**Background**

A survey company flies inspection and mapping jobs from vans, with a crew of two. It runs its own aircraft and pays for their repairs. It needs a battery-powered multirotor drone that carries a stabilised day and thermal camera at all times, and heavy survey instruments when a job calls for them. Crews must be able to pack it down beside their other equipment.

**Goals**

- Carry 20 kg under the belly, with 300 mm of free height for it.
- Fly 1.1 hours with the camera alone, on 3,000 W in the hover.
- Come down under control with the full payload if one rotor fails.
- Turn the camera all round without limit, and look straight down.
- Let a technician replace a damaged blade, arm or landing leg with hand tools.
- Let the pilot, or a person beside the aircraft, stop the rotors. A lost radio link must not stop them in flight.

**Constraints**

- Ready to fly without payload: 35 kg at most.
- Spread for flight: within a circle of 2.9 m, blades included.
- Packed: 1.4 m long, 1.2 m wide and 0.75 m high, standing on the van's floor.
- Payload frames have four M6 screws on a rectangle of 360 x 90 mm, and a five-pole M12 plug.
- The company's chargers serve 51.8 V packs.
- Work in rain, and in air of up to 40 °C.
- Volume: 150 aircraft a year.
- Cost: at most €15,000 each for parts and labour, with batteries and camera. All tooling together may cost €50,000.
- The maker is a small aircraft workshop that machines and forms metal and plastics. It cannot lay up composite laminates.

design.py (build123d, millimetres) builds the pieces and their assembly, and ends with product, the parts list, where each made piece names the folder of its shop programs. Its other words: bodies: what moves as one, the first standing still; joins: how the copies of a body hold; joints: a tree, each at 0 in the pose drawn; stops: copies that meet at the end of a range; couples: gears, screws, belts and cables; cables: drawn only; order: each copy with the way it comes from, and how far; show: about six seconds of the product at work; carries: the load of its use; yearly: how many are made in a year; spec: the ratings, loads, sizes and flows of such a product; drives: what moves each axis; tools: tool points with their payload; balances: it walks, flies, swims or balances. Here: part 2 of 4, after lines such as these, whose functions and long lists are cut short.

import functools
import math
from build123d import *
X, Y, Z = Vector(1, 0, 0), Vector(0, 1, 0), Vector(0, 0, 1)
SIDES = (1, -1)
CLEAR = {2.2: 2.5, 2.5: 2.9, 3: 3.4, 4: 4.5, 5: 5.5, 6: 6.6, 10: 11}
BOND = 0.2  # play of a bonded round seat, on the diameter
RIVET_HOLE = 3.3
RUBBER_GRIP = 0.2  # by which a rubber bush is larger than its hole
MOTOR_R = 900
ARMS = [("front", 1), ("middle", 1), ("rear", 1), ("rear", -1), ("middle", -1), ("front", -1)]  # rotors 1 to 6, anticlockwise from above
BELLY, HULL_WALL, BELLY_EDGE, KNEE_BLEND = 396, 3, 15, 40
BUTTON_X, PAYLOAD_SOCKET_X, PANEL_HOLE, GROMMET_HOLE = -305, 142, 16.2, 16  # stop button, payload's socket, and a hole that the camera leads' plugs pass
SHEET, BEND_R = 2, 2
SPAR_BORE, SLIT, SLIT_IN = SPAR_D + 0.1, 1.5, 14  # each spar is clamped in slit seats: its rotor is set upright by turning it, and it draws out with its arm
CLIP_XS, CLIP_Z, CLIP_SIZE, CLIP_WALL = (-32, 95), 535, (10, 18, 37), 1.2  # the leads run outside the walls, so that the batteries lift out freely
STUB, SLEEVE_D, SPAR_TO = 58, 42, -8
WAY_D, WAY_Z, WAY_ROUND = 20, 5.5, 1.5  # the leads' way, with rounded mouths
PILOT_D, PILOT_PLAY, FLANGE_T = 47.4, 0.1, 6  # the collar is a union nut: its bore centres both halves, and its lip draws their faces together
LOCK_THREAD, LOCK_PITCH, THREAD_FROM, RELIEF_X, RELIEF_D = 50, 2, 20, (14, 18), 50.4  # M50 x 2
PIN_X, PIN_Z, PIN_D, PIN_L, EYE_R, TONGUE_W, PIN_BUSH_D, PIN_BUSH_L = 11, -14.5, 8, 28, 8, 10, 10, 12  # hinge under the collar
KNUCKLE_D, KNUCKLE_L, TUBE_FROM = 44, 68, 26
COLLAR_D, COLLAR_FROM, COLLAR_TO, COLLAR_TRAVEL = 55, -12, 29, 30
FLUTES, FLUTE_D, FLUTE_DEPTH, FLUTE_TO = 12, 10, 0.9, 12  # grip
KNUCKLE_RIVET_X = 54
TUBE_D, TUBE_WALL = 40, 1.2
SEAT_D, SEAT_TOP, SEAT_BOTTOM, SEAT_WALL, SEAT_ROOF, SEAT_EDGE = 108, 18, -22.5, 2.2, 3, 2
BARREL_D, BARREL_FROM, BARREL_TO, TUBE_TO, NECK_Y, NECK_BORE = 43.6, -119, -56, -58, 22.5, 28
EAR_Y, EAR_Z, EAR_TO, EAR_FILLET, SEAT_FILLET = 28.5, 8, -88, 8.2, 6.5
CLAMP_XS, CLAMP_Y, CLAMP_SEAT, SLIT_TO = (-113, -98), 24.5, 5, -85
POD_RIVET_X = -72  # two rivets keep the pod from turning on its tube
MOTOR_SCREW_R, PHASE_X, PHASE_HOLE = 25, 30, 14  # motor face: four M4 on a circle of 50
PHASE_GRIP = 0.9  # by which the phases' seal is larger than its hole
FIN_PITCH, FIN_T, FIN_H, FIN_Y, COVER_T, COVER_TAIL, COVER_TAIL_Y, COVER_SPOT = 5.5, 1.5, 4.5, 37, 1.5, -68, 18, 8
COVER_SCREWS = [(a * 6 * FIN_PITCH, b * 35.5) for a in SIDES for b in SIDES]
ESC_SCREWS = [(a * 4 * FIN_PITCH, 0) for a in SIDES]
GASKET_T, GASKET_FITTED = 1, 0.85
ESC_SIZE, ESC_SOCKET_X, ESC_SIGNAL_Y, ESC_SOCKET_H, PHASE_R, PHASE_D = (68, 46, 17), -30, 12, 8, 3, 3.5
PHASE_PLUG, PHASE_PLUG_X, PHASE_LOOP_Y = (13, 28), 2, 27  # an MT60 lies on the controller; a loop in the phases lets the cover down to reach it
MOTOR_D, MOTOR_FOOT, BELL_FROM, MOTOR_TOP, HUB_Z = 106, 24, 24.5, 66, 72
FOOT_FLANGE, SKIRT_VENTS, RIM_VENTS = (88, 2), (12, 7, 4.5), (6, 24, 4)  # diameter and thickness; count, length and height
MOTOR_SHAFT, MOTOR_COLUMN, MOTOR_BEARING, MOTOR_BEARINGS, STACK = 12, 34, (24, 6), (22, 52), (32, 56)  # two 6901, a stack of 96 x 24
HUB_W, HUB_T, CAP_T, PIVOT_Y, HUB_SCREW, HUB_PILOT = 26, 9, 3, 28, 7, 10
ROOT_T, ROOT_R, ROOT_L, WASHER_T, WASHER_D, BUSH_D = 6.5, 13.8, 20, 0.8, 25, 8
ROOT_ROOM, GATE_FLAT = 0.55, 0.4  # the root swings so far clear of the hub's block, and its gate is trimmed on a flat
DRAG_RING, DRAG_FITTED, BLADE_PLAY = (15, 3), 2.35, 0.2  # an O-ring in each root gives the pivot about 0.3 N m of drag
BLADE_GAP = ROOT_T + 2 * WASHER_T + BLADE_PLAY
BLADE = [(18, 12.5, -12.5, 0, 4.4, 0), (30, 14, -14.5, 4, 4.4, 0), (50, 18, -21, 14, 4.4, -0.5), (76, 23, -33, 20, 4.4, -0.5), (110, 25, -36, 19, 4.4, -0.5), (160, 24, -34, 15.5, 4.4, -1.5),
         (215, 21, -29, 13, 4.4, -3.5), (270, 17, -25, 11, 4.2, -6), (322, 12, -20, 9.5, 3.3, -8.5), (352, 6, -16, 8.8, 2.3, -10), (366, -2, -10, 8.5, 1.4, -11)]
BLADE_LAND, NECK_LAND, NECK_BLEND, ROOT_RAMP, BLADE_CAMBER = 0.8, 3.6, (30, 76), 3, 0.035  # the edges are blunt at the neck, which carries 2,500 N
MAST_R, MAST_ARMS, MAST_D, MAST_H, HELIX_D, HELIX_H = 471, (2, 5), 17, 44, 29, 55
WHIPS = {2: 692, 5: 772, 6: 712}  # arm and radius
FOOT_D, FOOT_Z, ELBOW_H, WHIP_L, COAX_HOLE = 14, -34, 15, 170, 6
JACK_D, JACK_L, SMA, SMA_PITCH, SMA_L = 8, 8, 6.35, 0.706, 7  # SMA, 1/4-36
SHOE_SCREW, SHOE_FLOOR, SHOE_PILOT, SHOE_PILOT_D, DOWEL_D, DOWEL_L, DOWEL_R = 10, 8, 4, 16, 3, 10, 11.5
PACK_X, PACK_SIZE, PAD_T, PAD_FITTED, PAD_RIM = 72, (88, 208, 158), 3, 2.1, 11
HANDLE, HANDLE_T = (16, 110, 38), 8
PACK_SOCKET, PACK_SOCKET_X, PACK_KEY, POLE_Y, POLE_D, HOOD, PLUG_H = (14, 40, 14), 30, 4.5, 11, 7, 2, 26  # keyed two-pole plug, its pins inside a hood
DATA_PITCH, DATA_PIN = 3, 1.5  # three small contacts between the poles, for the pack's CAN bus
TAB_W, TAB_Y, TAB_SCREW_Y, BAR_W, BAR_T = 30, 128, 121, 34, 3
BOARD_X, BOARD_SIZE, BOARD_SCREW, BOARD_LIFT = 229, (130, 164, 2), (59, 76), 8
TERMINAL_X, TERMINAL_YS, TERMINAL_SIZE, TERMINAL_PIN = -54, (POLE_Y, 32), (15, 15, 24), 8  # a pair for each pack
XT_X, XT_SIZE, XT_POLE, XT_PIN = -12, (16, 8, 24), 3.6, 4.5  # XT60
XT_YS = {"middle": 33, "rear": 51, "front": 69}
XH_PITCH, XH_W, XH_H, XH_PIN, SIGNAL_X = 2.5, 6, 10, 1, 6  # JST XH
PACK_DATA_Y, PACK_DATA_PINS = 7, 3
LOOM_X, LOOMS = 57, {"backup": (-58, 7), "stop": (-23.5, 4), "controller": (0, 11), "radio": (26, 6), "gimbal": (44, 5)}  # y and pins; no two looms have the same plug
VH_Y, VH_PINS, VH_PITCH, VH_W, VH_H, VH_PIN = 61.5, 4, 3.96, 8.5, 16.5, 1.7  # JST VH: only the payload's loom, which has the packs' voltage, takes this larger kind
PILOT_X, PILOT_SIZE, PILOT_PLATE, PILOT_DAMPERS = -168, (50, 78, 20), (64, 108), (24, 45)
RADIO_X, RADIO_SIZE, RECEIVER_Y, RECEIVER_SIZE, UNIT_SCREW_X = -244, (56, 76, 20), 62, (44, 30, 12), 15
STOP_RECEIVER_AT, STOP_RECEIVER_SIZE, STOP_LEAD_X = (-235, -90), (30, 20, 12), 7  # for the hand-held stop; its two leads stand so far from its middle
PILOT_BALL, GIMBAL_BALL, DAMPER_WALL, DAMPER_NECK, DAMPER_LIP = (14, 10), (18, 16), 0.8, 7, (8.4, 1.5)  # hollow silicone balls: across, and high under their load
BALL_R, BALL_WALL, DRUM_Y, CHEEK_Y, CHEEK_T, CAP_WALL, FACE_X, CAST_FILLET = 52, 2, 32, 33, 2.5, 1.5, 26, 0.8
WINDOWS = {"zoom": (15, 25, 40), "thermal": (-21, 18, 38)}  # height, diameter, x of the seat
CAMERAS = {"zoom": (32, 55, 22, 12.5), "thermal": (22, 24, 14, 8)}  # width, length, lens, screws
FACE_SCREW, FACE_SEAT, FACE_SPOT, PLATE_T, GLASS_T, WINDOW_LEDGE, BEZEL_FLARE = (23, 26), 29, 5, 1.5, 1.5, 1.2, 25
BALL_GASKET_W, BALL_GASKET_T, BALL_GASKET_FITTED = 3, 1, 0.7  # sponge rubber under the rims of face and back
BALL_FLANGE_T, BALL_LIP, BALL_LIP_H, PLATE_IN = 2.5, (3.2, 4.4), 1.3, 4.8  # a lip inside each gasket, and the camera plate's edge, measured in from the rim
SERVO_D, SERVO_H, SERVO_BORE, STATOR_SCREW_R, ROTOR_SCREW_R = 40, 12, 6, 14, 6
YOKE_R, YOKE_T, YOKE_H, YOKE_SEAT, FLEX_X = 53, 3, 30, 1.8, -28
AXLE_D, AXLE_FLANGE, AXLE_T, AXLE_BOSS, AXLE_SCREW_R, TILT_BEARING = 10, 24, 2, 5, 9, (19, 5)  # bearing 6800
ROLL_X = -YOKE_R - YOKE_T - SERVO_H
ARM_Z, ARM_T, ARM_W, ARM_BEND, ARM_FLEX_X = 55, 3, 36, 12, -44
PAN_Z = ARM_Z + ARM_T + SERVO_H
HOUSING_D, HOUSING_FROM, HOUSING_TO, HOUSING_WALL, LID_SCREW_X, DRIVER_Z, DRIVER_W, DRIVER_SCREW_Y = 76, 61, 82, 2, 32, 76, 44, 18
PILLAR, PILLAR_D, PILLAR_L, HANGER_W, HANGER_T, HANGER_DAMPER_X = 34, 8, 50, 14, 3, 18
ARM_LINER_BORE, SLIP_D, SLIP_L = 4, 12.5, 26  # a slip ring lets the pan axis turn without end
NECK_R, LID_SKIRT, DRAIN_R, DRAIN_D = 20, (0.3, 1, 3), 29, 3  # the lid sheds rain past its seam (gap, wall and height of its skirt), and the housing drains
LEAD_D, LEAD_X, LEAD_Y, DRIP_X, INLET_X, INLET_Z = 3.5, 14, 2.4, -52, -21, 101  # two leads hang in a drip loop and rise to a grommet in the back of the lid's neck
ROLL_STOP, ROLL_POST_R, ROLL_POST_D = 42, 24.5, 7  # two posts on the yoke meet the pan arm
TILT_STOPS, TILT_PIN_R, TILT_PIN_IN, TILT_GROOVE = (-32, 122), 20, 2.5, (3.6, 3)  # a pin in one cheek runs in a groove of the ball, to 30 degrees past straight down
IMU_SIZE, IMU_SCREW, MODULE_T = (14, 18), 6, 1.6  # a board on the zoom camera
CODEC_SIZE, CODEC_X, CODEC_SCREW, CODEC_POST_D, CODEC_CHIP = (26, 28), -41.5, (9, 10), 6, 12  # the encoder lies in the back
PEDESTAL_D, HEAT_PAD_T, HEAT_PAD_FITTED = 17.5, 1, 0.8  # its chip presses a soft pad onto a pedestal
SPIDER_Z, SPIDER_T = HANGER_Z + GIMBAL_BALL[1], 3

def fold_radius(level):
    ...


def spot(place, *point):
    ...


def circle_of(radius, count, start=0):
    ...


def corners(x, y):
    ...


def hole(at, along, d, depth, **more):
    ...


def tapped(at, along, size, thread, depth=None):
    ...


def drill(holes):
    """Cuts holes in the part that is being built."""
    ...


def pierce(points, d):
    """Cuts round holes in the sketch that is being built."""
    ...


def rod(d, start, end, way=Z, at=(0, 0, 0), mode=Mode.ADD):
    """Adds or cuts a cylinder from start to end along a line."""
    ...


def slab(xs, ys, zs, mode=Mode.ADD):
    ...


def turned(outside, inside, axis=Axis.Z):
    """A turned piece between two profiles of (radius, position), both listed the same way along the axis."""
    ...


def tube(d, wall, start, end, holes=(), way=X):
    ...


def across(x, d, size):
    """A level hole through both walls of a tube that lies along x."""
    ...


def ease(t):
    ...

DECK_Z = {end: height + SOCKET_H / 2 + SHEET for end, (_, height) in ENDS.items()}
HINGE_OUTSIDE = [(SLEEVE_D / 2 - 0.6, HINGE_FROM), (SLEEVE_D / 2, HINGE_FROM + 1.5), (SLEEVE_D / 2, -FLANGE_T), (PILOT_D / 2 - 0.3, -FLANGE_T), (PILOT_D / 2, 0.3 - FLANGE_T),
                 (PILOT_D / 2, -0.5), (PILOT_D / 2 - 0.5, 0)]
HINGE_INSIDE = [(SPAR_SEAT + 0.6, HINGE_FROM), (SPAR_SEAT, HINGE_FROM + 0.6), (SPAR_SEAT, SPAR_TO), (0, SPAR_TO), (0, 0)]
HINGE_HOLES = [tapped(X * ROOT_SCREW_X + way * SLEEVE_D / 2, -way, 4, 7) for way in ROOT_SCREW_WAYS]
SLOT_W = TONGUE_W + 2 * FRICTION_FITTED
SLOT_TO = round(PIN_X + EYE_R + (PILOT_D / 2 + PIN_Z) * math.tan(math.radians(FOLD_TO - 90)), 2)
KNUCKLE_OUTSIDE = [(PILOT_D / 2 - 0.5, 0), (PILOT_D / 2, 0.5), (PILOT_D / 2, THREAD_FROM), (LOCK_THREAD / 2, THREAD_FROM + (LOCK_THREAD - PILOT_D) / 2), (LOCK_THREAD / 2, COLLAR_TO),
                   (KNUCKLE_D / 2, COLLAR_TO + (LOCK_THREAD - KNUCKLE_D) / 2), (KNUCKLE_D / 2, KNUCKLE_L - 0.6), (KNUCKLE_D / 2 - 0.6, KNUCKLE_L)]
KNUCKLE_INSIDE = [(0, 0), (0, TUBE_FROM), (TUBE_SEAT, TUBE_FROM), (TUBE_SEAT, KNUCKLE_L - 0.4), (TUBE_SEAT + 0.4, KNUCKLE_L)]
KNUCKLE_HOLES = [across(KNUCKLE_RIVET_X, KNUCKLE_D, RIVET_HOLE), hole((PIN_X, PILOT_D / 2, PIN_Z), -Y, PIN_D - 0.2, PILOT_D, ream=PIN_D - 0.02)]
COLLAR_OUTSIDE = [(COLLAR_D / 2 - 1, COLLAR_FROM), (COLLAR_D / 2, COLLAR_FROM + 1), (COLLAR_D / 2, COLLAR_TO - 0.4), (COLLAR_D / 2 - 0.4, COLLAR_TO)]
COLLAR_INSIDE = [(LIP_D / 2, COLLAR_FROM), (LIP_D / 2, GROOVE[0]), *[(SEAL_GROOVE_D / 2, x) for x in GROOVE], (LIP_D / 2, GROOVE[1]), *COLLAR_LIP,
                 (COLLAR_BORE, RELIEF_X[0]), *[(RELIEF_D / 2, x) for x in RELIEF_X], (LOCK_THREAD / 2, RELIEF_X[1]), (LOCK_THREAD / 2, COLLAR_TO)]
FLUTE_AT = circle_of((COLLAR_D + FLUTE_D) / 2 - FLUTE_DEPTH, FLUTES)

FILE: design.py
def cable_way(start, end):
    """The room that the leads' way takes in one half of a fold."""
    with BuildPart() as way:
        rod(WAY_D, start, end, X, (0, 0, WAY_Z))
        rod(WAY_D + 2 * WAY_ROUND + 0.5, *((0, 1) if end == 0 else (-1, 0)), X, (0, 0, WAY_Z))
        fillet([e for e in way.edges().filter_by(GeomType.CIRCLE) if abs(e.center().X) < 0.01 and e.radius < WAY_D / 2 + 0.01], WAY_ROUND)
    return way.part


def make_hinge_root():
    way = cable_way(SPAR_TO, 0)
    with BuildPart() as half:
        add(turned(HINGE_OUTSIDE, HINGE_INSIDE, Axis.X))
        add(way, mode=Mode.SUBTRACT)
        with BuildSketch(Plane.XZ), Locations((PIN_X, PIN_Z)):
            Circle(EYE_R)
            Rectangle(PIN_X, 2 * EYE_R, align=(Align.MAX, Align.CENTER))
        extrude(amount=TONGUE_W / 2, both=True)
        rod(PIN_BUSH_D, -TONGUE_W, TONGUE_W, Y, (PIN_X, 0, PIN_Z), Mode.SUBTRACT)
        drill(HINGE_HOLES)
    return half.part


def make_knuckle():
    way = cable_way(0, TUBE_FROM)
    with BuildPart() as knuckle:
        add(turned(KNUCKLE_OUTSIDE, KNUCKLE_INSIDE, Axis.X))
        add(way, mode=Mode.SUBTRACT)
        slab((-1, SLOT_TO), (-SLOT_W / 2, SLOT_W / 2), (-LOCK_THREAD, WAY_Z), mode=Mode.SUBTRACT)
        with BuildSketch(Plane.XZ):  # room to swing past the root's face
            Polygon((0, PIN_Z), (0, PIN_Z - PIN_X), (PIN_X, PIN_Z - PIN_X), align=None)
        extrude(amount=PILOT_D, both=True, mode=Mode.SUBTRACT)
        drill(KNUCKLE_HOLES)
    return knuckle.part


def make_collar():
    """Four and a half turns take it off the knuckle's thread; then it slides back along the hinge root."""
    with BuildPart() as collar:
        add(turned(COLLAR_OUTSIDE, COLLAR_INSIDE, Axis.X))
        with BuildSketch(Plane.YZ.offset(COLLAR_FROM)), Locations(*FLUTE_AT):
            Circle(FLUTE_D / 2)
        extrude(amount=FLUTE_TO - COLLAR_FROM, mode=Mode.SUBTRACT)
    return collar.part


def tube_span(number):
    return fold_radius(ARMS[number - 1][0]) + TUBE_FROM, MOTOR_R + TUBE_TO


def tube_holes(number):
    holes = [across(tube_span(number)[0] - TUBE_FROM + KNUCKLE_RIVET_X, TUBE_D, RIVET_HOLE), across(MOTOR_R + POD_RIVET_X, TUBE_D, RIVET_HOLE)]
    if number in MAST_ARMS:
        holes.append(hole((MAST_R, 0, TUBE_D / 2), -Z, COAX_HOLE, 6))
    if number in WHIPS:
        holes.append(hole((WHIPS[number], 0, -TUBE_D / 2), Z, COAX_HOLE, 6))
    return holes


def arm_tube(number):
    return tube(TUBE_D, TUBE_WALL, *tube_span(number), tube_holes(number))


def make_front_left_tube():
    return arm_tube(1)


def make_middle_left_tube():
    return arm_tube(2)


def make_rear_tube():
    return arm_tube(3)


def make_middle_right_tube():
    return arm_tube(5)


def make_front_right_tube():
    return arm_tube(6)


# ================================================================ Pods
MOTOR_SCREWS, HUB_SCREWS = circle_of(MOTOR_SCREW_R, 4, 45), corners(HUB_SCREW, HUB_SCREW)
CLAMP_SCREWS = [(x, b * CLAMP_Y) for x in CLAMP_XS for b in SIDES]
SEAT_UNDER_HOLES = [tapped((x, y, SEAT_BOTTOM), Z, 3, 7) for x, y in COVER_SCREWS] + [tapped((x, y, -EAR_Z - 1), Z, 3, EAR_Z + 1, EAR_Z + 3) for x, y in CLAMP_SCREWS]
CLAMP_SPOT, BOSS_R = 6, 4.5
SEAT_RIVETS = [hole((POD_RIVET_X, b * NECK_Y, 0), Y * -b, RIVET_HOLE, 6) for b in SIDES]
PHASE_PLUG_Z = ESC_SIZE[2] + PHASE_PLUG[0] / 2 - 0.5


def seat_pocket():
    with BuildSketch() as pocket:
        Circle(SEAT_D / 2 - SEAT_WALL)
        pierce(COVER_SCREWS, 2 * BOSS_R)
        fillet([v for v in pocket.vertices() if abs(v.Y) > 1 and math.hypot(v.X, v.Y) > SEAT_D / 2 - SEAT_WALL - 0.01], SEAT_FILLET)
    return pocket.sketch


def seat_plan():
    with BuildSketch() as plan:
        Circle(SEAT_D / 2)
        with Locations((BARREL_FROM, 0)):
            Rectangle(-BARREL_FROM, 2 * NECK_Y, align=(Align.MIN, Align.CENTER))
        fillet([v for v in plan.vertices() if abs(abs(v.Y) - NECK_Y) < 0.01 and v.X > BARREL_TO], SEAT_FILLET)
        with Locations((BARREL_FROM, 0)):
            Rectangle(EAR_TO - BARREL_FROM, 2 * EAR_Y, align=(Align.MIN, Align.CENTER))
        pierce([(EAR_TO, b * (NECK_Y + SEAT_FILLET)) for b in SIDES], 2 * SEAT_FILLET)
    return plan.sketch


def barrel_section():
    with BuildSketch() as section:
        Circle(BARREL_D / 2)
        Rectangle(2 * EAR_Y, 2 * EAR_Z)
        fillet([v for v in section.vertices() if abs(abs(v.Y) - EAR_Z) < 0.01 and abs(v.X) < BARREL_D / 2], EAR_FILLET)
    return section.sketch


def make_motor_seat():
    plan, pocket, section = seat_plan(), seat_pocket(), barrel_section()
    with BuildPart() as seat:
        extrude(Plane.YZ.offset(BARREL_FROM) * section, BARREL_TO - BARREL_FROM, dir=X)
        slab((BARREL_TO, SEAT_D), (-SEAT_D, SEAT_D), (SEAT_BOTTOM, SEAT_TOP))
        extrude(plan, SEAT_D, both=True, mode=Mode.INTERSECT)
        chamfer([e for e in seat.edges() if abs(e.center().Z - SEAT_TOP) < 0.01 and e.center().X > BARREL_TO + 0.01], SEAT_EDGE)
        extrude(Pos(0, 0, SEAT_BOTTOM) * pocket, SEAT_TOP - SEAT_ROOF - SEAT_BOTTOM, dir=Z, mode=Mode.SUBTRACT)
        rod(TUBE_D + 0.1, BARREL_FROM, TUBE_TO, X, mode=Mode.SUBTRACT)
        add(turned([(TUBE_D / 2 + 0.55, BARREL_FROM), (TUBE_D / 2 - 0.45, BARREL_FROM + 1)], [(0, BARREL_FROM), (0, BARREL_FROM + 1)], Axis.X), mode=Mode.SUBTRACT)  # lead-in
        rod(NECK_BORE, TUBE_TO, 0, X, mode=Mode.SUBTRACT)
        slab((BARREL_FROM, SLIT_TO), (-EAR_Y, EAR_Y), (-SLIT / 2, SLIT / 2), mode=Mode.SUBTRACT)
        drill(SEAT_UNDER_HOLES + [hole((x, y, SEAT_TOP), -Z, CLEAR[4], SEAT_ROOF) for x, y in MOTOR_SCREWS] + [hole((PHASE_X, 0, SEAT_TOP), -Z, PHASE_HOLE, SEAT_ROOF), *SEAT_RIVETS])
        drill([hole((x, y, SEAT_TOP), -Z, d, SEAT_TOP - floor) for x, y in CLAMP_SCREWS for d, floor in ((CLAMP_SPOT, CLAMP_SEAT), (CLEAR[3], 0))])
    return seat.part


def cover_plan():
    with BuildSketch() as plan:
        Circle(SEAT_D / 2)
        with Locations((COVER_TAIL, 0)):
            RectangleRounded(-COVER_TAIL, 2 * COVER_TAIL_Y, 4, align=(Align.MIN, Align.CENTER))
        fillet([v for v in plan.vertices() if abs(abs(v.Y) - COVER_TAIL_Y) < 0.01 and v.X > BARREL_TO], SEAT_FILLET)
    return plan.sketch


FIN_GAPS = [k * FIN_PITCH for k in range(round(COVER_TAIL / FIN_PITCH), round(SEAT_D / 2 / FIN_PITCH) + 1)]


def make_seat_cover():
    """The controller's heat sink. Its inner face lies on z = 0."""
    plan = cover_plan()
    with BuildPart() as cover:
        extrude(plan, COVER_T + FIN_H, dir=-Z)
        with BuildSketch(Plane.XY.offset(-COVER_T)):
            with Locations(*[(x, 0) for x in FIN_GAPS]):
                Rectangle(FIN_PITCH - FIN_T, 2 * SEAT_D)
            with Locations(*[(0, b * (FIN_Y + SEAT_D / 2)) for b in SIDES]):
                Rectangle(2 * SEAT_D, SEAT_D)
            with Locations(*COVER_SCREWS, *ESC_SCREWS):
                Circle(COVER_SPOT / 2)
        extrude(amount=-FIN_H, mode=Mode.SUBTRACT)
        drill([hole((x, y, 0), -Z, CLEAR[3], COVER_T) for x, y in COVER_SCREWS + ESC_SCREWS])
    return cover.part


def make_seat_gasket():
    pocket = seat_pocket()
    with BuildPart() as gasket:
        with BuildSketch():
            Circle(SEAT_D / 2)
            add(pocket, mode=Mode.SUBTRACT)
            pierce(COVER_SCREWS, CLEAR[3])
        extrude(amount=GASKET_T)
    return gasket.part


def unit(size, screws, radius=3):
    """The case of a bought electronic unit, with M3 threads in its underside."""
    with BuildPart() as case:
        with BuildSketch():
            RectangleRounded(size[0], size[1], radius)
        extrude(amount=size[2])
        chamfer(case.edges().group_by(Axis.Z)[-1], 1)
        add([Solid.make_cylinder(1.5, 6, Plane((x, y, 0))) for x, y in screws], mode=Mode.SUBTRACT)
    return case.part


def make_motor_controller():
    case, top = unit(ESC_SIZE, ESC_SCREWS), (ESC_SIZE[2] - 1, ESC_SIZE[2] + ESC_SOCKET_H)
    with BuildPart() as controller:
        add(case)
        slab((ESC_SOCKET_X, ESC_SOCKET_X + XT_SIZE[2]), (-XT_SIZE[0] / 2, XT_SIZE[0] / 2), top)  # XT60, mated
        slab((ESC_SOCKET_X, ESC_SOCKET_X + XH_H), (ESC_SIGNAL_Y - XH_W / 2, ESC_SIGNAL_Y + XH_W / 2), top)  # JST XH, mated
        rod(PHASE_PLUG[0], -PHASE_PLUG[1] / 2, PHASE_PLUG[1] / 2, Y, (PHASE_PLUG_X, 0, PHASE_PLUG_Z))  # MT60, mated
    return controller.part


PHASES = circle_of(PHASE_R, 3)


def make_phase_grommet():
    """Keeps the rain that passes the motor out of the controller's bay."""
    with BuildPart() as grommet:
        rod(PHASE_HOLE + PHASE_GRIP, 0, SEAT_ROOF)
        rod(PHASE_HOLE + 3, -1.5, 0)
        drill([hole((x, y, SEAT_ROOF), -Z, PHASE_D, SEAT_ROOF + 2) for x, y in PHASES])
    return grommet.part


def make_motor_base():
    outer, column = MOTOR_BEARING[0] / 2, MOTOR_BEARINGS[1] + MOTOR_BEARING[1]
    flange_r, flange_top = FOOT_FLANGE[0] / 2, SEAT_TOP + FOOT_FLANGE[1]
    with BuildPart() as base:
        add(turned([(flange_r, SEAT_TOP), (flange_r, flange_top), (MOTOR_COLUMN / 2, flange_top), (MOTOR_COLUMN / 2, column)],
                   [(outer, SEAT_TOP), (outer, MOTOR_BEARINGS[0] + MOTOR_BEARING[1]), (outer - 2, MOTOR_BEARINGS[0] + MOTOR_BEARING[1]), (outer - 2, MOTOR_BEARINGS[1]), (outer, MOTOR_BEARINGS[1]), (outer, column)]))
        for d, x, y in [(PHASE_HOLE + 3, PHASE_X, 0), *[(9, x, y) for x, y in MOTOR_SCREWS]]:  # bosses
            rod(d, flange_top, MOTOR_FOOT, Z, (x, y, 0))
        drill([hole((x, y, SEAT_TOP), Z, 4, MOTOR_FOOT - SEAT_TOP) for x, y in MOTOR_SCREWS] + [hole((PHASE_X, 0, SEAT_TOP), Z, PHASE_HOLE, MOTOR_FOOT - SEAT_TOP)])
    return base.part


def make_motor_stator():
    with BuildPart() as stator:
        with BuildSketch(Plane.XY.offset(STACK[0])):
            Circle(35)
            with PolarLocations(41, 36):  # wound teeth
                Rectangle(14, 4.6)
            Circle(MOTOR_COLUMN / 2, mode=Mode.SUBTRACT)
            pierce(circle_of(25, 6, 30), 11)
        extrude(amount=STACK[1] - STACK[0])
    return stator.part


def make_motor_bearing():
    return turned([(MOTOR_BEARING[0] / 2, 0), (MOTOR_BEARING[0] / 2, MOTOR_BEARING[1])], [(MOTOR_SHAFT / 2 + 0.02, 0), (MOTOR_SHAFT / 2 + 0.02, MOTOR_BEARING[1])])


def make_motor_bell():
    rim_r, boss, shoulder, shaft = MOTOR_D / 2, HUB_Z - 11.5, MOTOR_BEARINGS[1] + MOTOR_BEARING[1] + 0.05, MOTOR_SHAFT / 2
    with BuildPart() as bell:
        add(turned([(0, HUB_Z + 3), (HUB_PILOT / 2 - 0.52, HUB_Z + 3), (HUB_PILOT / 2 - 0.02, HUB_Z + 2.5), (HUB_PILOT / 2 - 0.02, HUB_Z), (16, HUB_Z), (18, MOTOR_TOP), (rim_r - 2, MOTOR_TOP), (rim_r, MOTOR_TOP - 2),
                    (rim_r, BELL_FROM + 1), (rim_r - 1, BELL_FROM), (rim_r - 2, BELL_FROM), (rim_r - 2, STACK[0]), (48.6, STACK[0]), (48.6, STACK[1]), (rim_r - 2, STACK[1]),  # the ring of magnets
                    (rim_r - 2, MOTOR_TOP - 3), (15, MOTOR_TOP - 3), (15, boss), (shaft + 1.5, boss), (shaft + 1.5, shoulder), (shaft, shoulder), (shaft, MOTOR_BEARINGS[0] - 0.05),
                    (shaft + 1.5, MOTOR_BEARINGS[0] - 0.05), (shaft + 1.5, SEAT_TOP + 1)], [(0, SEAT_TOP + 1)]))
        with BuildSketch(Plane.XY.offset(MOTOR_TOP)):  # vents
            for k in range(6):
                SlotArc(Edge.make_circle(38, start_angle=60 * k + 12, end_angle=60 * k + 48), 8)
        extrude(amount=-3, mode=Mode.SUBTRACT)
        for (count, length, height), z in ((SKIRT_VENTS, STACK[0] - 3.5), (RIM_VENTS, MOTOR_TOP - 5.5)):
            with BuildSketch(*[Plane(origin=(x, y, z), x_dir=(-y, x, 0), z_dir=(x, y, 0)) for x, y in circle_of(rim_r + 1, count)]):
                SlotOverall(length, height)
            extrude(amount=-5, mode=Mode.SUBTRACT)
        drill([hole((x, y, HUB_Z), -Z, 4, HUB_Z - boss) for x, y in HUB_SCREWS])
    return bell.part


# ================================================================ Propellers
PIVOTS = [(0, b * PIVOT_Y) for b in SIDES]
STOP_Y = PIVOT_Y - ROOT_R - 0.05
HUB_HOLES = [hole((x, y, HUB_T + BLADE_GAP), -Z, CLEAR[4], HUB_T + BLADE_GAP) for x, y in HUB_SCREWS] + [tapped((x, y, HUB_T), -Z, 5, HUB_T + 2, HUB_T + 4) for x, y in PIVOTS]


def hub_plan():
    with BuildSketch() as plan:
        SlotCenterToCenter(2 * PIVOT_Y, HUB_W, rotation=90)
    return plan.sketch


def make_hub_base():
    plan = hub_plan()
    with BuildPart() as base:
        extrude(plan, HUB_T)
        slab((-HUB_W / 2, HUB_W / 2), (-STOP_Y, STOP_Y), (HUB_T, HUB_T + BLADE_GAP))  # stops the folded blades
        for x, y in PIVOTS:
            rod(2 * (ROOT_R + ROOT_ROOM), HUB_T, HUB_T + BLADE_GAP, at=(x, y, 0), mode=Mode.SUBTRACT)
        rod(HUB_PILOT, 0, HUB_T + BLADE_GAP, mode=Mode.SUBTRACT)
        drill(HUB_HOLES)
    return base.part


def make_hub_cap():
    plan = hub_plan()
    with BuildPart() as cap:
        with BuildSketch():
            add(plan)
            pierce(HUB_SCREWS, CLEAR[4])
            pierce(PIVOTS, 5.2)
        extrude(amount=CAP_T)
    return cap.part


BUSH_OUTSIDE = [(BUSH_D / 2 - 0.3, 0), (BUSH_D / 2, 0.3), (BUSH_D / 2, BLADE_GAP - 0.3), (BUSH_D / 2 - 0.3, BLADE_GAP)]
BUSH_BORE = 5.1


def make_blade_bush():
    return turned(BUSH_OUTSIDE, [(BUSH_BORE / 2, 0), (BUSH_BORE / 2, BLADE_GAP)])


def make_blade_washer():
    with BuildPart() as washer:
        with BuildSketch():
            Circle(WASHER_D / 2)
            Circle(BUSH_D / 2 + 0.15, mode=Mode.SUBTRACT)
        extrude(amount=WASHER_T)
    return washer.part


def blade_point(row, hand, share, side):
    """On a section, so far from the leading edge: side 1 is its back, -1 its face and 0 its middle line."""
    x, lead, trail, pitch, thick, height = row
    y = lead + (trail - lead) * share
    camber = BLADE_CAMBER * (lead - trail) * 4 * share * (1 - share) * min(pitch / 6, 1)
    swell = share ** 0.5 * (1 - share) ** 1.2 / 0.357
    land = NECK_LAND + (BLADE_LAND - NECK_LAND) * ease((x - NECK_BLEND[0]) / (NECK_BLEND[1] - NECK_BLEND[0]))
    return Vector(x, hand * y, height + y * math.tan(math.radians(pitch)) + camber + side * (land + (thick - land) * swell) / 2)


def blade(hand):
    shares = (0, 0.05, 0.15, 0.3, 0.5, 0.75, 1)
    sections = []
    for row in BLADE:
        back, face = ([blade_point(row, hand, share, side) for share in shares] for side in SIDES)
        sections.append(Wire([Edge.make_spline(back, parameters=shares), Edge.make_line(back[-1], face[-1]), Edge.make_spline(face, parameters=shares), Edge.make_line(face[0], back[0])]))
    with BuildSketch() as root_plan:
        Circle(ROOT_R)
        Rectangle(ROOT_L, 2 * ROOT_R, align=(Align.MIN, Align.CENTER))
        fillet(root_plan.vertices().group_by(Axis.X)[-1], 1.5)
        with Locations((-ROOT_R, 0)):
            Rectangle(2 * GATE_FLAT, 2 * ROOT_R, mode=Mode.SUBTRACT)
    with BuildSketch(Plane.XY.offset(-ROOT_T / 2)) as core:  # holds the drag ring
        Circle(ROOT_R - 2.8)
        Rectangle(ROOT_L - 3.5, 2 * (ROOT_R - 2.8), align=(Align.MIN, Align.CENTER))
        fillet(core.vertices().group_by(Axis.X)[-1], 2)
        Circle(BUSH_D / 2 + 3.2, mode=Mode.SUBTRACT)
    with BuildPart() as piece:
        extrude(root_plan.sketch, ROOT_T / 2, both=True, taper=1)
        with BuildSketch(Plane.XZ):  # eases the root into the neck
            for side in SIDES:
                Polygon(*[(ROOT_L - ROOT_RAMP, side * ROOT_T / 2), (ROOT_L + ROOT_RAMP, side * (ROOT_T / 2 - 2.4)), (ROOT_L + ROOT_RAMP, side * ROOT_T / 2)][::side], align=None)
        extrude(amount=2 * ROOT_R, both=True, mode=Mode.SUBTRACT)
        add(Solid.make_loft(sections))
        extrude(core.sketch, DRAG_FITTED - BLADE_PLAY, taper=2, mode=Mode.SUBTRACT)
        rod(BUSH_D + 0.2, -ROOT_T, ROOT_T, mode=Mode.SUBTRACT)
    return piece.part


def make_blade_ccw():
    return blade(1)


def make_blade_cw():
    return blade(-1)


# ================================================================ Aerials
def make_mast():
    with BuildPart() as mast:
        rod(TUBE_D + 5, -MAST_D / 2 + 0.5, MAST_D / 2 - 0.5, X)
        rod(MAST_D - 2, 0, MAST_H - 8)
        add(turned([(MAST_D / 2 - 1, MAST_H - 12), (MAST_D / 2, MAST_H - 10), (MAST_D / 2, MAST_H)], [(0, MAST_H - 12), (0, MAST_H)]))
        rod(TUBE_D + 0.3, -MAST_D, MAST_D, X, mode=Mode.SUBTRACT)
        rod(COAX_HOLE, 0, MAST_H, mode=Mode.SUBTRACT)
        rod(JACK_D + BOND, MAST_H - JACK_L, MAST_H, mode=Mode.SUBTRACT)
    return mast.part


def make_aerial_foot():
    with BuildPart() as foot:
        rod(TUBE_D + 3.5, -FOOT_D / 2 - 1, FOOT_D / 2 + 1, X)
        rod(FOOT_D, FOOT_Z, 0)
        rod(TUBE_D + 0.3, -FOOT_D, FOOT_D, X, mode=Mode.SUBTRACT)
        rod(COAX_HOLE, FOOT_Z, 0, mode=Mode.SUBTRACT)
        rod(JACK_D + BOND, FOOT_Z, FOOT_Z + JACK_L, mode=Mode.SUBTRACT)
    return foot.part


def make_aerial_jack():
    with BuildPart() as jack:
        rod(JACK_D, -JACK_L, 0)
        rod(SMA, 0, SMA_L)
        rod(4.6, SMA_L - 2, SMA_L, mode=Mode.SUBTRACT)
    return jack.part


def make_helix_aerial():
    with BuildPart() as helix:
        rod(HELIX_D, 0, HELIX_H)
        fillet(helix.edges().sort_by(Axis.Z)[-1], 4)
        chamfer(helix.edges().sort_by(Axis.Z)[0], 3)
        rod(SMA, 0, SMA_L + 1, mode=Mode.SUBTRACT)
    return helix.part


def make_whip_aerial():
    with BuildPart() as whip:
        rod(FOOT_D, 0, ELBOW_H)
        fillet(whip.edges().sort_by(Axis.Z)[-1], 3)
        add(turned([(4.5, 4), (4.5, 50), (3.8, 54), (3, WHIP_L - 2), (1.8, WHIP_L)], [(0, 4), (0, WHIP_L)], Axis.X).moved(Pos(0, 0, ELBOW_H / 2)))
        rod(SMA, 0, SMA_L + 1, mode=Mode.SUBTRACT)
    return whip.part


# ================================================================ Supply and avionics
BOARD_AT = Pos(BOARD_X, 0, DECK_Z["front"] + BOARD_LIFT)
TERMINALS = [(TERMINAL_X, b * y) for y in TERMINAL_YS for b in SIDES]  # plus on the left
POWER_PLUGS = [(XT_X, side * XT_YS[level]) for level, side in ARMS]
SIGNAL_PLUGS = [(SIGNAL_X, y) for _, y in POWER_PLUGS]
PACK_DATA_PLUGS = [(SIGNAL_X, b * PACK_DATA_Y) for b in SIDES]


def pin_row(count, pitch=XH_PITCH):
    return [(0, (k - (count - 1) / 2) * pitch) for k in range(count)]


POLES, DATA_CONTACTS = [(0, b * POLE_Y) for b in SIDES], pin_row(PACK_DATA_PINS, DATA_PITCH)
PACK_CONTACTS = [(y, d) for points, d in ((POLES, POLE_D), (DATA_CONTACTS, DATA_PIN)) for _, y in points]


def pack_socket(more=0):
    """The outline of a pack's socket, or one so much larger. Its minus end is narrowed, so that the plug goes on one way only."""
    with BuildSketch() as outline:
        Rectangle(*PACK_SOCKET[:2])
        chamfer(outline.vertices().group_by(Axis.Y)[0], PACK_KEY)
        if more:
            offset(amount=more)
    return outline.sketch


def make_battery():
    socket, (thick, wide, high), top = pack_socket(), HANDLE, PACK_SIZE[2]
    with BuildPart() as pack:
        Box(*PACK_SIZE, align=(Align.CENTER, Align.CENTER, Align.MIN))
        fillet(pack.edges().filter_by(Axis.Z), 8)
        chamfer(pack.faces().filter_by(Plane.XY).edges(), 1.5)
        with BuildSketch(Plane.YZ), Locations((0, top)):
            RectangleRounded(wide, 2 * high, 2 * HANDLE_T)
            RectangleRounded(wide - 2 * HANDLE_T, 2 * (high - HANDLE_T), HANDLE_T, mode=Mode.SUBTRACT)
        extrude(amount=thick / 2, both=True)
        fillet([e for e in pack.edges() if abs(abs(e.center().X) - thick / 2) < 0.01 and e.center().Z > top + 1], 2.5)
        extrude(Pos(PACK_SOCKET_X, 0, top) * socket, PACK_SOCKET[2], dir=Z)
        drill([hole((PACK_SOCKET_X, y, top + PACK_SOCKET[2]), -Z, d, PACK_SOCKET[2] - 1) for y, d in PACK_CONTACTS])
    return pack.part


def make_battery_plug():
    hood, room = pack_socket(HOOD + 0.2), pack_socket(0.2)
    with BuildPart() as plug:
        extrude(hood, PLUG_H, dir=Z)
        chamfer(plug.edges().group_by(Axis.Z)[-1], 1.5)
        extrude(room, PACK_SOCKET[2], dir=Z, mode=Mode.SUBTRACT)
        for y, d in PACK_CONTACTS:
            rod(d, 3, PACK_SOCKET[2], at=(0, y, 0))
    return plug.part


def make_battery_pad():
    with BuildPart() as pad:
        with BuildSketch():
            length, width = PACK_SIZE[0] - 4, PACK_SIZE[1] - 8
            RectangleRounded(length, width, 8)
            RectangleRounded(length - 2 * PAD_RIM, width - 2 * PAD_RIM, 4, mode=Mode.SUBTRACT)  # the rim alone presses with about 170 N
        extrude(amount=PAD_T)
    return pad.part


def make_battery_bar():
    with BuildPart() as bar:
        with BuildSketch():
            RectangleRounded(BAR_W, 2 * TAB_Y, 6)
            RectangleRounded(HANDLE[0] + 0.6, HANDLE[1] + 0.6, 2.5, mode=Mode.SUBTRACT)  # locates the pack by its handle
            pierce([(0, b * TAB_SCREW_Y) for b in SIDES], CLEAR[4])
        extrude(amount=BAR_T)
    return bar.part


def make_power_board():
    with BuildPart() as board:
        with BuildSketch():
            Rectangle(*BOARD_SIZE[:2])
            pierce(corners(*BOARD_SCREW), 3.2)
            pierce(TERMINALS, TERMINAL_PIN + 0.4)
            pierce([(x + a * XT_POLE, y) for x, y in POWER_PLUGS for a in SIDES], XT_PIN)
            headers = [*[(*at, 2) for at in SIGNAL_PLUGS], *[(*at, PACK_DATA_PINS) for at in PACK_DATA_PLUGS], *[(LOOM_X, *loom) for loom in LOOMS.values()]]
            pierce([(x, y + v) for x, y, count in headers for _, v in pin_row(count)], XH_PIN)
            pierce([(LOOM_X, VH_Y + v) for _, v in pin_row(VH_PINS, VH_PITCH)], VH_PIN)
        extrude(amount=BOARD_SIZE[2])
    return board.part


def make_battery_terminal():
    with BuildPart() as terminal:
        with BuildSketch():
            RectangleRounded(*TERMINAL_SIZE[:2], 3)
        extrude(amount=TERMINAL_SIZE[2])
        rod(TERMINAL_PIN, -3.5, 0)
    return terminal.part


def make_power_plug():
    with BuildPart() as plug:
        with BuildSketch() as outline:
            Rectangle(*XT_SIZE[:2])
            chamfer(outline.vertices().group_by(Axis.X)[0], 2.5)  # key
        extrude(amount=XT_SIZE[2])
        for a in SIDES:
            rod(XT_PIN - 0.2, -3.5, 0, at=(a * XT_POLE, 0, 0))
    return plug.part


def mated_plug(size, pins, hole_d):
    with BuildPart() as plug:
        Box(*size, align=(Align.CENTER, Align.CENTER, Align.MIN))
        for x, y in pins:
            rod(hole_d - 0.3, -3.4, 0, at=(x, y, 0))
    return plug.part


def make_signal_plug(count):
    return mated_plug((XH_W, (count + 1) * XH_PITCH, XH_H), pin_row(count), XH_PIN)


def make_payload_plug():
    return mated_plug((VH_W, VH_PINS * VH_PITCH, VH_H), pin_row(VH_PINS, VH_PITCH), VH_PIN)


def make_loom_clip():
    length, width, height = CLIP_SIZE
    with BuildPart() as clip:
        with BuildSketch(Plane.YZ), Locations((width / 2, 0)):
            RectangleRounded(width, height, 2 * CLIP_WALL)
            RectangleRounded(width - 2 * CLIP_WALL, height - 2 * CLIP_WALL, CLIP_WALL, mode=Mode.SUBTRACT)
        extrude(amount=length / 2, both=True)
    return clip.part


UNIT_THREADS = [(a * UNIT_SCREW_X, 0) for a in SIDES]


def make_pilot_plate():
    with BuildPart() as sheet:
        with BuildSketch():
            RectangleRounded(*PILOT_PLATE, 7)
            pierce(corners(*PILOT_DAMPERS), DAMPER_NECK)
            pierce(UNIT_THREADS, CLEAR[3])
            pierce([(0, b * 22) for b in SIDES], 24)
        extrude(amount=SHEET)
    return sheet.part

def make_flight_controller():
    return unit(PILOT_SIZE, UNIT_THREADS, 5)


def make_radio():
    return unit(RADIO_SIZE, UNIT_THREADS)


def make_receiver():
    return unit(RECEIVER_SIZE, UNIT_THREADS)


def make_stop_receiver():
    with BuildPart() as case:
        Box(*STOP_RECEIVER_SIZE, align=(Align.CENTER, Align.CENTER, Align.MIN))
        chamfer(case.edges().group_by(Axis.Z)[-1], 1)
    return case.part


# ================================================================ Gimbal
STATOR_SCREWS, ROTOR_SCREWS, AXLE_SCREWS = circle_of(STATOR_SCREW_R, 4, 45), circle_of(ROTOR_SCREW_R, 4, 45), circle_of(AXLE_SCREW_R, 2, 90)
FACE_SCREWS, HANGER_DAMPERS, LID_SCREWS = corners(*FACE_SCREW), corners(HANGER_DAMPER_X, PILLAR), circle_of(LID_SCREW_X, 2)
WELL_Y, CHEEK_OUT, PLATE_X, PILOT_HOLE = CHEEK_Y - SERVO_H, CHEEK_Y + CHEEK_T, FACE_X - PLATE_T, 1.8
BEARING_Y, BEARING_SEAT, AXLE_Y = -DRUM_Y + TILT_BEARING[1], TILT_BEARING[0] + 0.06, -CHEEK_OUT - AXLE_BOSS
TILT_PIN_Y, SLIP_Z = TILT_PIN_IN - DRUM_Y - DOWEL_L, PAN_Z + HOUSING_WALL
POST_ANGLE = math.radians(ROLL_STOP) + math.asin((ARM_W + ROLL_POST_D) / 2 / ROLL_POST_R)  # from the top
ROLL_POSTS = [(b * ROLL_POST_R * math.sin(POST_ANGLE), ROLL_POST_R * math.cos(POST_ANGLE)) for b in SIDES]
IMU_AT = Pos(PLATE_X - CAMERAS["zoom"][1], 0, WINDOWS["zoom"][0]) * Rot(0, -90, 0)
CODEC_AT = Pos(CODEC_X + MODULE_T, 0, 0) * Rot(0, -90, 0)
IMU_SCREWS, CODEC_SCREWS = circle_of(IMU_SCREW, 2, 90), corners(*CODEC_SCREW)[::3]
MODULE_SCREWS = [IMU_AT * Pos(x, y, MODULE_T) for x, y in IMU_SCREWS] + [CODEC_AT * Pos(x, y) * Rot(180, 0, 0) for x, y in CODEC_SCREWS]  # under their heads
CODEC_HOLES = [tapped(spot(CODEC_AT, x, y, MODULE_T), -X, 2.5, 5.2, 6.4) for x, y in CODEC_SCREWS]
SHELL_X, PEDESTAL_X = FACE_X - BALL_GASKET_FITTED, CODEC_X - MODULE_T - HEAT_PAD_FITTED
BALL_ENDS = [Plane(origin=X * a * SHELL_X, x_dir=Y * a, z_dir=X * a) for a in SIDES]  # the gaskets' seats


def camera_screws(kind):
    return [(a * CAMERAS[kind][3], WINDOWS[kind][0] + a * CAMERAS[kind][3]) for a in SIDES]


def make_servo_stator():
    with BuildPart() as stator:
        add(turned([(SERVO_D / 2, 0), (SERVO_D / 2, 4.6), (16.5, 4.6), (16.5, 6.95)], [(SERVO_BORE / 2, 0), (SERVO_BORE / 2, 6.95)]))
        drill([hole((x, y, 0), Z, 2.5, 5) for x, y in STATOR_SCREWS])
    return stator.part


def make_servo_rotor():
    with BuildPart() as rotor:
        add(turned([(SERVO_D / 2, 4.8), (SERVO_D / 2, SERVO_H)], [(16.55, 4.8), (16.55, 7), (SERVO_BORE / 2, 7), (SERVO_BORE / 2, SERVO_H)]))
        drill([hole((x, y, SERVO_H), -Z, 2.5, 5) for x, y in ROTOR_SCREWS])
    return rotor.part


def drum(inset):
    """The ball between its cheeks."""
    with BuildPart() as body:
        Sphere(BALL_R - inset, rotation=(90, 0, 0))
        Box(3 * BALL_R, 2 * (DRUM_Y - inset), 3 * BALL_R, mode=Mode.INTERSECT)
    return body.part


def tilt_groove(width):
    """An arc on the ball's flank, whose ends meet the stop pin."""
    play = math.degrees((TILT_GROOVE[0] - DOWEL_D) / 2 / TILT_PIN_R)
    with BuildSketch(Plane.XZ.offset(DRUM_Y)) as arc:
        SlotArc(Edge.make_circle(TILT_PIN_R, start_angle=180 + TILT_STOPS[0] + play, end_angle=180 + TILT_STOPS[1] - play), width)
    return arc.sketch


def ball_rim(inset):
    """The outline on which face and back meet the shell, or one so far inside it."""
    with BuildSketch() as outline:
        Circle(math.sqrt(BALL_R ** 2 - FACE_X ** 2) - inset)
        Rectangle(2 * (DRUM_Y - inset), 2 * BALL_R, mode=Mode.INTERSECT)
    return outline.sketch


def make_ball_shell():
    """The ring between face and back."""
    outside, inside, groove, ridge = drum(0), drum(BALL_WALL), tilt_groove(TILT_GROOVE[0]), tilt_groove(TILT_GROOVE[0] + 2 * BALL_WALL)
    lip, mouth = (ball_rim(inset) for inset in BALL_LIP)
    with BuildPart() as room:
        add(inside)
        slab((BALL_FLANGE_T - SHELL_X, SHELL_X - BALL_FLANGE_T), (-BALL_R, BALL_R), (-BALL_R, BALL_R), mode=Mode.INTERSECT)
    with BuildPart() as shell:
        slab((-SHELL_X, SHELL_X), (-BALL_R, BALL_R), (-BALL_R, BALL_R))
        add(outside, mode=Mode.INTERSECT)
        add(room.part, mode=Mode.SUBTRACT)
        for end in BALL_ENDS:
            extrude(end * lip, BALL_LIP_H)
        extrude(Plane.YZ * mouth, BALL_R, both=True, mode=Mode.SUBTRACT)
        rod(SERVO_D + 2 + 2 * BALL_WALL, WELL_Y - BALL_WALL, DRUM_Y, Y)  # well for the tilt motor
        rod(SERVO_D + 2, WELL_Y, DRUM_Y, Y, mode=Mode.SUBTRACT)
        rod(TILT_BEARING[0] + 6, -DRUM_Y, BEARING_Y + BALL_WALL, Y)
        rod(BEARING_SEAT, -DRUM_Y, BEARING_Y, Y, mode=Mode.SUBTRACT)
        rod(TILT_BEARING[0] - 2, -DRUM_Y, 0, Y, mode=Mode.SUBTRACT)
        extrude(ridge, TILT_GROOVE[1] + BALL_WALL, dir=Y)
        extrude(groove, TILT_GROOVE[1], dir=Y, mode=Mode.SUBTRACT)
        for y, z in FACE_SCREWS:
            for a, end in zip(SIDES, (PLATE_X, FACE_X)):  # the camera plate lies on the front posts
                slab(sorted((a * (PLATE_X - 9), a * PLATE_X)), sorted((y - math.copysign(3, y), math.copysign(DRUM_Y - 1, y))), (z - 3, z + 3))
                rod(5.6, PLATE_X - 9, end, X * a, (0, y, z))
                drill([hole((a * end, y, z), X * -a, PILOT_HOLE, 7.5)])
        drill([hole((x, WELL_Y, z), -Y, CLEAR[2.5], BALL_WALL) for x, z in ROTOR_SCREWS] + [hole((0, WELL_Y, 0), -Y, SERVO_BORE, BALL_WALL)])
    return shell.part


def bezel(kind, more):
    """The room for a window and its flared mouth, or a boss so much larger all round."""
    z, d, seat = WINDOWS[kind]
    r, glass = (d + BOND) / 2 + more, seat + GLASS_T
    start = seat - more
    profile = [(r, start), (r, glass), (r + (BALL_R + 1 - glass) * math.tan(math.radians(BEZEL_FLARE)), BALL_R + 1)]
    return turned(profile, [(0, start), (0, BALL_R + 1)], Axis.X).moved(Pos(0, 0, z))


def ball_dome(a, bosses):
    """The face (a = 1) or the back (a = -1) as a shell with its bosses, before any hole."""
    outside, inside = drum(0), drum(BALL_WALL)
    beyond = sorted((a * FACE_X, a * (BALL_R + 1))), (-BALL_R, BALL_R), (-BALL_R, BALL_R)
    with BuildPart() as room:
        add(inside)
        fillet(room.faces().filter_by(GeomType.PLANE).edges(), CAST_FILLET)
        slab(*beyond, mode=Mode.INTERSECT)
        for y, z in FACE_SCREWS:
            rod(FACE_SPOT + 3.4, FACE_X, BALL_R, X * a, (0, y, z), Mode.SUBTRACT)
        add(bosses, mode=Mode.SUBTRACT)
        fillet([e for w in room.faces().filter_by(GeomType.SPHERE)[0].inner_wires() for e in w.edges()], CAST_FILLET)
    with BuildPart() as dome:
        add(outside)
        slab(*beyond, mode=Mode.INTERSECT)
        add(room.part, mode=Mode.SUBTRACT)
    return dome.part


def dome_holes(a):
    return [hole((a * BALL_R, y, z), X * -a, d, BALL_R - floor) for y, z in FACE_SCREWS for d, floor in ((FACE_SPOT, FACE_SEAT), (CLEAR[2.2], FACE_X))]


def face_bosses():
    """The zoom window's boss reaches the camera plate, and takes its heat."""
    z, d, seat = WINDOWS["zoom"]
    return [Solid.make_cylinder((d + BOND) / 2 + BALL_WALL, seat - FACE_X, Plane((FACE_X, 0, z), z_dir=X)), *[bezel(kind, BALL_WALL) for kind in WINDOWS]]


def make_ball_face():
    dome, mouths = ball_dome(1, face_bosses()), [bezel(kind, 0) for kind in WINDOWS]
    with BuildPart() as face:
        add(dome)
        add(mouths, mode=Mode.SUBTRACT)
        for z, d, _ in WINDOWS.values():
            rod(d - 2 * WINDOW_LEDGE, FACE_X, BALL_R, X, (0, 0, z), Mode.SUBTRACT)
        drill(dome_holes(1))
    return face.part


def back_bosses():
    """Two posts for the encoder, and a pedestal for its chip."""
    posts = [(h["at"], CODEC_POST_D) for h in CODEC_HOLES]
    return [Solid.make_cylinder(d / 2, BALL_R, Plane(at, z_dir=-X)) for at, d in [*posts, ((PEDESTAL_X, 0, 0), PEDESTAL_D)]]


def make_ball_back():
    dome = ball_dome(-1, back_bosses())
    with BuildPart() as back:
        add(dome)
        drill(dome_holes(-1) + CODEC_HOLES)
    return back.part


def make_ball_gasket():
    outer, inner = ball_rim(0), ball_rim(BALL_GASKET_W)
    with BuildPart() as gasket:
        with BuildSketch():
            add(outer)
            add(inner, mode=Mode.SUBTRACT)
        extrude(amount=BALL_GASKET_T)
    return gasket.part


def make_heat_pad():
    with BuildPart() as pad:
        slab((0, HEAT_PAD_T), (-CODEC_CHIP / 2, CODEC_CHIP / 2), (-CODEC_CHIP / 2, CODEC_CHIP / 2))
    return pad.part


def make_window(kind):
    with BuildPart() as glass:
        rod(WINDOWS[kind][1], 0, GLASS_T, X)
    return glass.part


def make_camera_plate():
    outline = ball_rim(PLATE_IN)
    with BuildPart() as sheet:
        with BuildSketch():
            add(outline)
            pierce(FACE_SCREWS, CLEAR[2.2])
            for kind, (_, _, lens, _) in CAMERAS.items():
                pierce([(0, WINDOWS[kind][0])], lens + 0.4)
                pierce(camera_screws(kind), CLEAR[2.5])
        extrude(amount=PLATE_T)
    return sheet.part


def camera_holes(kind):
    holes = [hole((PLATE_X, y, z), -X, 2.5, 5.5) for y, z in camera_screws(kind)]
    return holes + [hole(spot(IMU_AT, x, y, 0), X, 2.5, 5.5) for x, y in IMU_SCREWS if kind == "zoom"]


def make_camera(kind):
    (width, length, lens, _), (z, _, seat) = CAMERAS[kind], WINDOWS[kind]
    with BuildPart() as camera:
        slab((PLATE_X - length, PLATE_X), (-width / 2, width / 2), (z - width / 2, z + width / 2))
        fillet(camera.edges().filter_by(Axis.X), 1.5)
        rod(lens, PLATE_X, seat - 1, X, (0, 0, z))
        rod(lens - 4, seat - 2.5, seat, X, (0, 0, z), Mode.SUBTRACT)
        drill(camera_holes(kind))
    return camera.part


def module(size, screws, chip):
    """A small bought board."""
    with BuildPart() as board:
        with BuildSketch():
            RectangleRounded(*size, 1.5)
            pierce(screws, CLEAR[2.5])
        extrude(amount=MODULE_T)
        slab((-chip / 2, chip / 2), (-chip / 2, chip / 2), (MODULE_T, 2 * MODULE_T))
    return board.part


def make_gimbal_imu():
    return module(IMU_SIZE, IMU_SCREWS, 4)


def make_video_encoder():
    return module(CODEC_SIZE, CODEC_SCREWS, CODEC_CHIP)


def make_yoke():
    back = -YOKE_R - YOKE_T
    with BuildPart() as cheek:
        Sphere(BALL_R, rotation=(90, 0, 0))
        slab((-BALL_R, BALL_R), (CHEEK_Y, CHEEK_OUT), (-BALL_R, BALL_R), mode=Mode.INTERSECT)
        add(tube(69.2, 1.5, CHEEK_OUT, CHEEK_OUT + 1, way=Y))  # locates the cap
    with BuildPart() as yoke:
        rod(2 * (YOKE_R + YOKE_T), -YOKE_H / 2, YOKE_H / 2)
        slab((back, 0), (-YOKE_H / 2, YOKE_H / 2), (-YOKE_H / 2, YOKE_H / 2))  # pad for the roll motor
        for y, z in ROLL_POSTS:
            rod(ROLL_POST_D, ROLL_X - ARM_T, 0, X, (0, y, z))
        with BuildSketch(Plane.XY.offset(-YOKE_H / 2)):
            Circle(YOKE_R)
            Rectangle(2 * YOKE_R, 2 * CHEEK_Y, mode=Mode.INTERSECT)
        extrude(amount=YOKE_H, mode=Mode.SUBTRACT)
        slab((ROLL_X - ARM_T, FLEX_X), (-CHEEK_OUT, CHEEK_OUT), (-YOKE_H, YOKE_H), mode=Mode.INTERSECT)
        add([cheek.part, cheek.part.mirror(Plane.XZ)])
        drill([hole((back, y, z), X, CLEAR[2.5], YOKE_T + 2) for y, z in ROTOR_SCREWS] + [hole((back, 0, 0), X, SERVO_BORE, YOKE_T + 2)])
        for y, z in ROTOR_SCREWS:
            rod(5.2, back + YOKE_SEAT, 0, X, (0, y, z), Mode.SUBTRACT)
        drill([hole((x, CHEEK_OUT, z), -Y, CLEAR[2.5], CHEEK_T) for x, z in STATOR_SCREWS] + [hole((x, CHEEK_OUT, 0), -Y, SERVO_BORE, CHEEK_T) for x in (0, FLEX_X)])
        rod(AXLE_FLANGE + 1, AXLE_Y, -CHEEK_OUT, Y)
        rod(3 * DOWEL_D, TILT_PIN_Y, -CHEEK_OUT, Y, (-TILT_PIN_R, 0, 0))
        rod(DOWEL_D + 0.1, TILT_PIN_Y, -CHEEK_Y, Y, (-TILT_PIN_R, 0, 0), Mode.SUBTRACT)
        drill([hole((x, AXLE_Y, z), Y, PILOT_HOLE, AXLE_BOSS + 1) for x, z in AXLE_SCREWS] + [hole((0, AXLE_Y, 0), Y, AXLE_D + 2.2, AXLE_BOSS + CHEEK_T)])
    return yoke.part


def make_cheek_cap():
    with BuildPart() as cap:
        Sphere(BALL_R)
        Sphere(BALL_R - CAP_WALL, mode=Mode.SUBTRACT)
        slab((-BALL_R, BALL_R), (-BALL_R, BALL_R), (CHEEK_OUT, BALL_R + 1), mode=Mode.INTERSECT)
    return cap.part


AXLE_SHOULDER, AXLE_L = -AXLE_Y - DRUM_Y, BEARING_Y - AXLE_Y + 0.5
AXLE_SEAT = AXLE_D + 0.01  # m5
AXLE_OUTSIDE = [(AXLE_FLANGE / 2, -AXLE_T), (AXLE_FLANGE / 2, 0), (AXLE_D / 2 + 1, 0), (AXLE_D / 2 + 1, AXLE_SHOULDER), (AXLE_SEAT / 2, AXLE_SHOULDER), (AXLE_SEAT / 2, AXLE_L - 0.4), (AXLE_D / 2 - 0.4, AXLE_L)]
AXLE_HOLES = [hole((x, y, 0), -Z, CLEAR[2.2], AXLE_T + 1) for x, y in AXLE_SCREWS]


def make_tilt_axle():
    with BuildPart() as axle:
        add(turned(AXLE_OUTSIDE, [(SERVO_BORE / 2, -AXLE_T), (SERVO_BORE / 2, AXLE_L)]))
        drill(AXLE_HOLES)
    return axle.part


def pan_arm_leg(length, screws, flex):
    """A flat end of the pan arm, from the motor's axis along x to the bend."""
    with BuildSketch() as leg:
        Circle(ARM_W / 2)
        Rectangle(length, ARM_W, align=(Align.MIN, Align.CENTER))
        pierce(screws, CLEAR[2.5])
        pierce([(0, 0)] + flex, SERVO_BORE)
    return leg.sketch


ARM_LEGS = (-ROLL_X - ARM_BEND, ROTOR_SCREWS, [(-ARM_FLEX_X, 0)]), (ARM_Z - ARM_BEND, STATOR_SCREWS, [])


def make_pan_arm():
    top, back = (pan_arm_leg(*leg) for leg in ARM_LEGS)
    with BuildPart() as arm:
        extrude(Plane(origin=(0, 0, ARM_Z), x_dir=-X, z_dir=Z) * top, ARM_T, dir=Z)
        with BuildSketch(Plane.YZ.offset(ROLL_X + ARM_BEND)):
            with Locations((0, ARM_Z + ARM_T / 2)):
                Rectangle(ARM_W, ARM_T)
        revolve(axis=Axis((ROLL_X + ARM_BEND, 0, ARM_Z - ARM_BEND), -Y), revolution_arc=90)
        extrude(Plane(origin=(ROLL_X, 0, 0), x_dir=Z, z_dir=-X) * back, ARM_T, dir=-X)
    return arm.part


DRIVER_SCREWS = circle_of(DRIVER_SCREW_Y, 2, 90)


def make_pan_housing():
    outer, well, wall = HOUSING_D / 2, SERVO_D / 2 + 1, HOUSING_WALL
    with BuildPart() as housing:
        add(turned([(SERVO_BORE / 2, PAN_Z), (well, PAN_Z), (well, HOUSING_FROM), (outer - 3, HOUSING_FROM), (outer, HOUSING_FROM + 3), (outer, HOUSING_TO)],
                   [(SERVO_BORE / 2, PAN_Z + wall), (well + wall, PAN_Z + wall), (well + wall, HOUSING_FROM + wall), (outer - 4, HOUSING_FROM + wall), (outer - wall, HOUSING_FROM + 4), (outer - wall, HOUSING_TO)]))
        for x, y in LID_SCREWS:
            rod(9, HOUSING_FROM + wall - 0.5, HOUSING_TO, at=(x, y, 0))
        for x, y in DRIVER_SCREWS:
            rod(5.6, PAN_Z + wall, DRIVER_Z, at=(x, y, 0))
        add(tube(SLIP_D + BOND + 2 * wall, wall, SLIP_Z, DRIVER_Z, way=Z))  # seat of the slip ring
        drill([hole((x, y, PAN_Z + wall), -Z, CLEAR[2.5], wall) for x, y in STATOR_SCREWS] + [hole((-STATOR_SCREW_R, 0, PAN_Z + wall), -Z, 4, wall)])
        drill([hole((x, y, HOUSING_FROM), Z, DRAIN_D, wall) for x, y in circle_of(DRAIN_R, 4, 45)])
        drill([hole((x, y, HOUSING_TO), -Z, PILOT_HOLE, 7) for x, y in LID_SCREWS] + [hole((x, y, DRIVER_Z), -Z, PILOT_HOLE, DRIVER_Z - PAN_Z) for x, y in DRIVER_SCREWS])
    return housing.part


def make_pan_lid():
    gap, wall, high = LID_SKIRT
    inner, top, bore = HOUSING_D / 2 + gap, HOUSING_TO + HOUSING_WALL, NECK_R - HOUSING_WALL
    with BuildPart() as lid:
        add(turned([(inner + wall, HOUSING_TO - high), (inner + wall, top - 1), (inner + wall - 1, top), (NECK_R + 4, top), (NECK_R, top + 4), (NECK_R, SPIDER_Z)],
                   [(inner, HOUSING_TO - high), (inner, HOUSING_TO), (bore + 3, HOUSING_TO), (bore, HOUSING_TO + 5), (bore, SPIDER_Z)]))
        with BuildSketch(Plane.XY.offset(SPIDER_Z)):
            Circle(NECK_R + 1)
            for x, y in HANGER_DAMPERS[:2]:
                SlotCenterPoint((0, 0), (x, y), HANGER_W)
            pierce(HANGER_DAMPERS, DAMPER_NECK)
        extrude(amount=SPIDER_T)
        rod(GROMMET_HOLE + 5.5, INLET_X, INLET_X + 8, X, (0, 0, INLET_Z))  # a flat wall for the grommet
        rod(GROMMET_HOLE + 1.6, INLET_X + HULL_WALL, 0, X, (0, 0, INLET_Z), Mode.SUBTRACT)
        drill([hole((INLET_X, 0, INLET_Z), X, GROMMET_HOLE, HULL_WALL), *[hole((x, y, top), -Z, CLEAR[2.2], HOUSING_WALL) for x, y in LID_SCREWS]])
    return lid.part


def make_gimbal_driver():
    with BuildPart() as board:
        with BuildSketch():
            RectangleRounded(DRIVER_W, DRIVER_W, 6)
            pierce(DRIVER_SCREWS, CLEAR[2.2])
            pierce([(0, 0)], SLIP_D + 1.5)
        extrude(amount=MODULE_T)
        with Locations(*[(a * 14, 0, MODULE_T) for a in SIDES]):
            Box(9, 18, 3, align=(Align.CENTER, Align.CENTER, Align.MIN))
    return board.part


SLIP_SHAFT, SLIP_SHAFT_TO = ARM_LINER_BORE + RUBBER_GRIP, SLIP_Z + SLIP_L - 4


def make_slip_ring():
    return turned([(SLIP_D / 2, SLIP_Z), (SLIP_D / 2, SLIP_Z + SLIP_L), (0, SLIP_Z + SLIP_L)], [(SLIP_SHAFT / 2 + 0.03, SLIP_Z), (SLIP_SHAFT / 2 + 0.03, SLIP_SHAFT_TO + 0.05), (0, SLIP_SHAFT_TO + 0.05)])
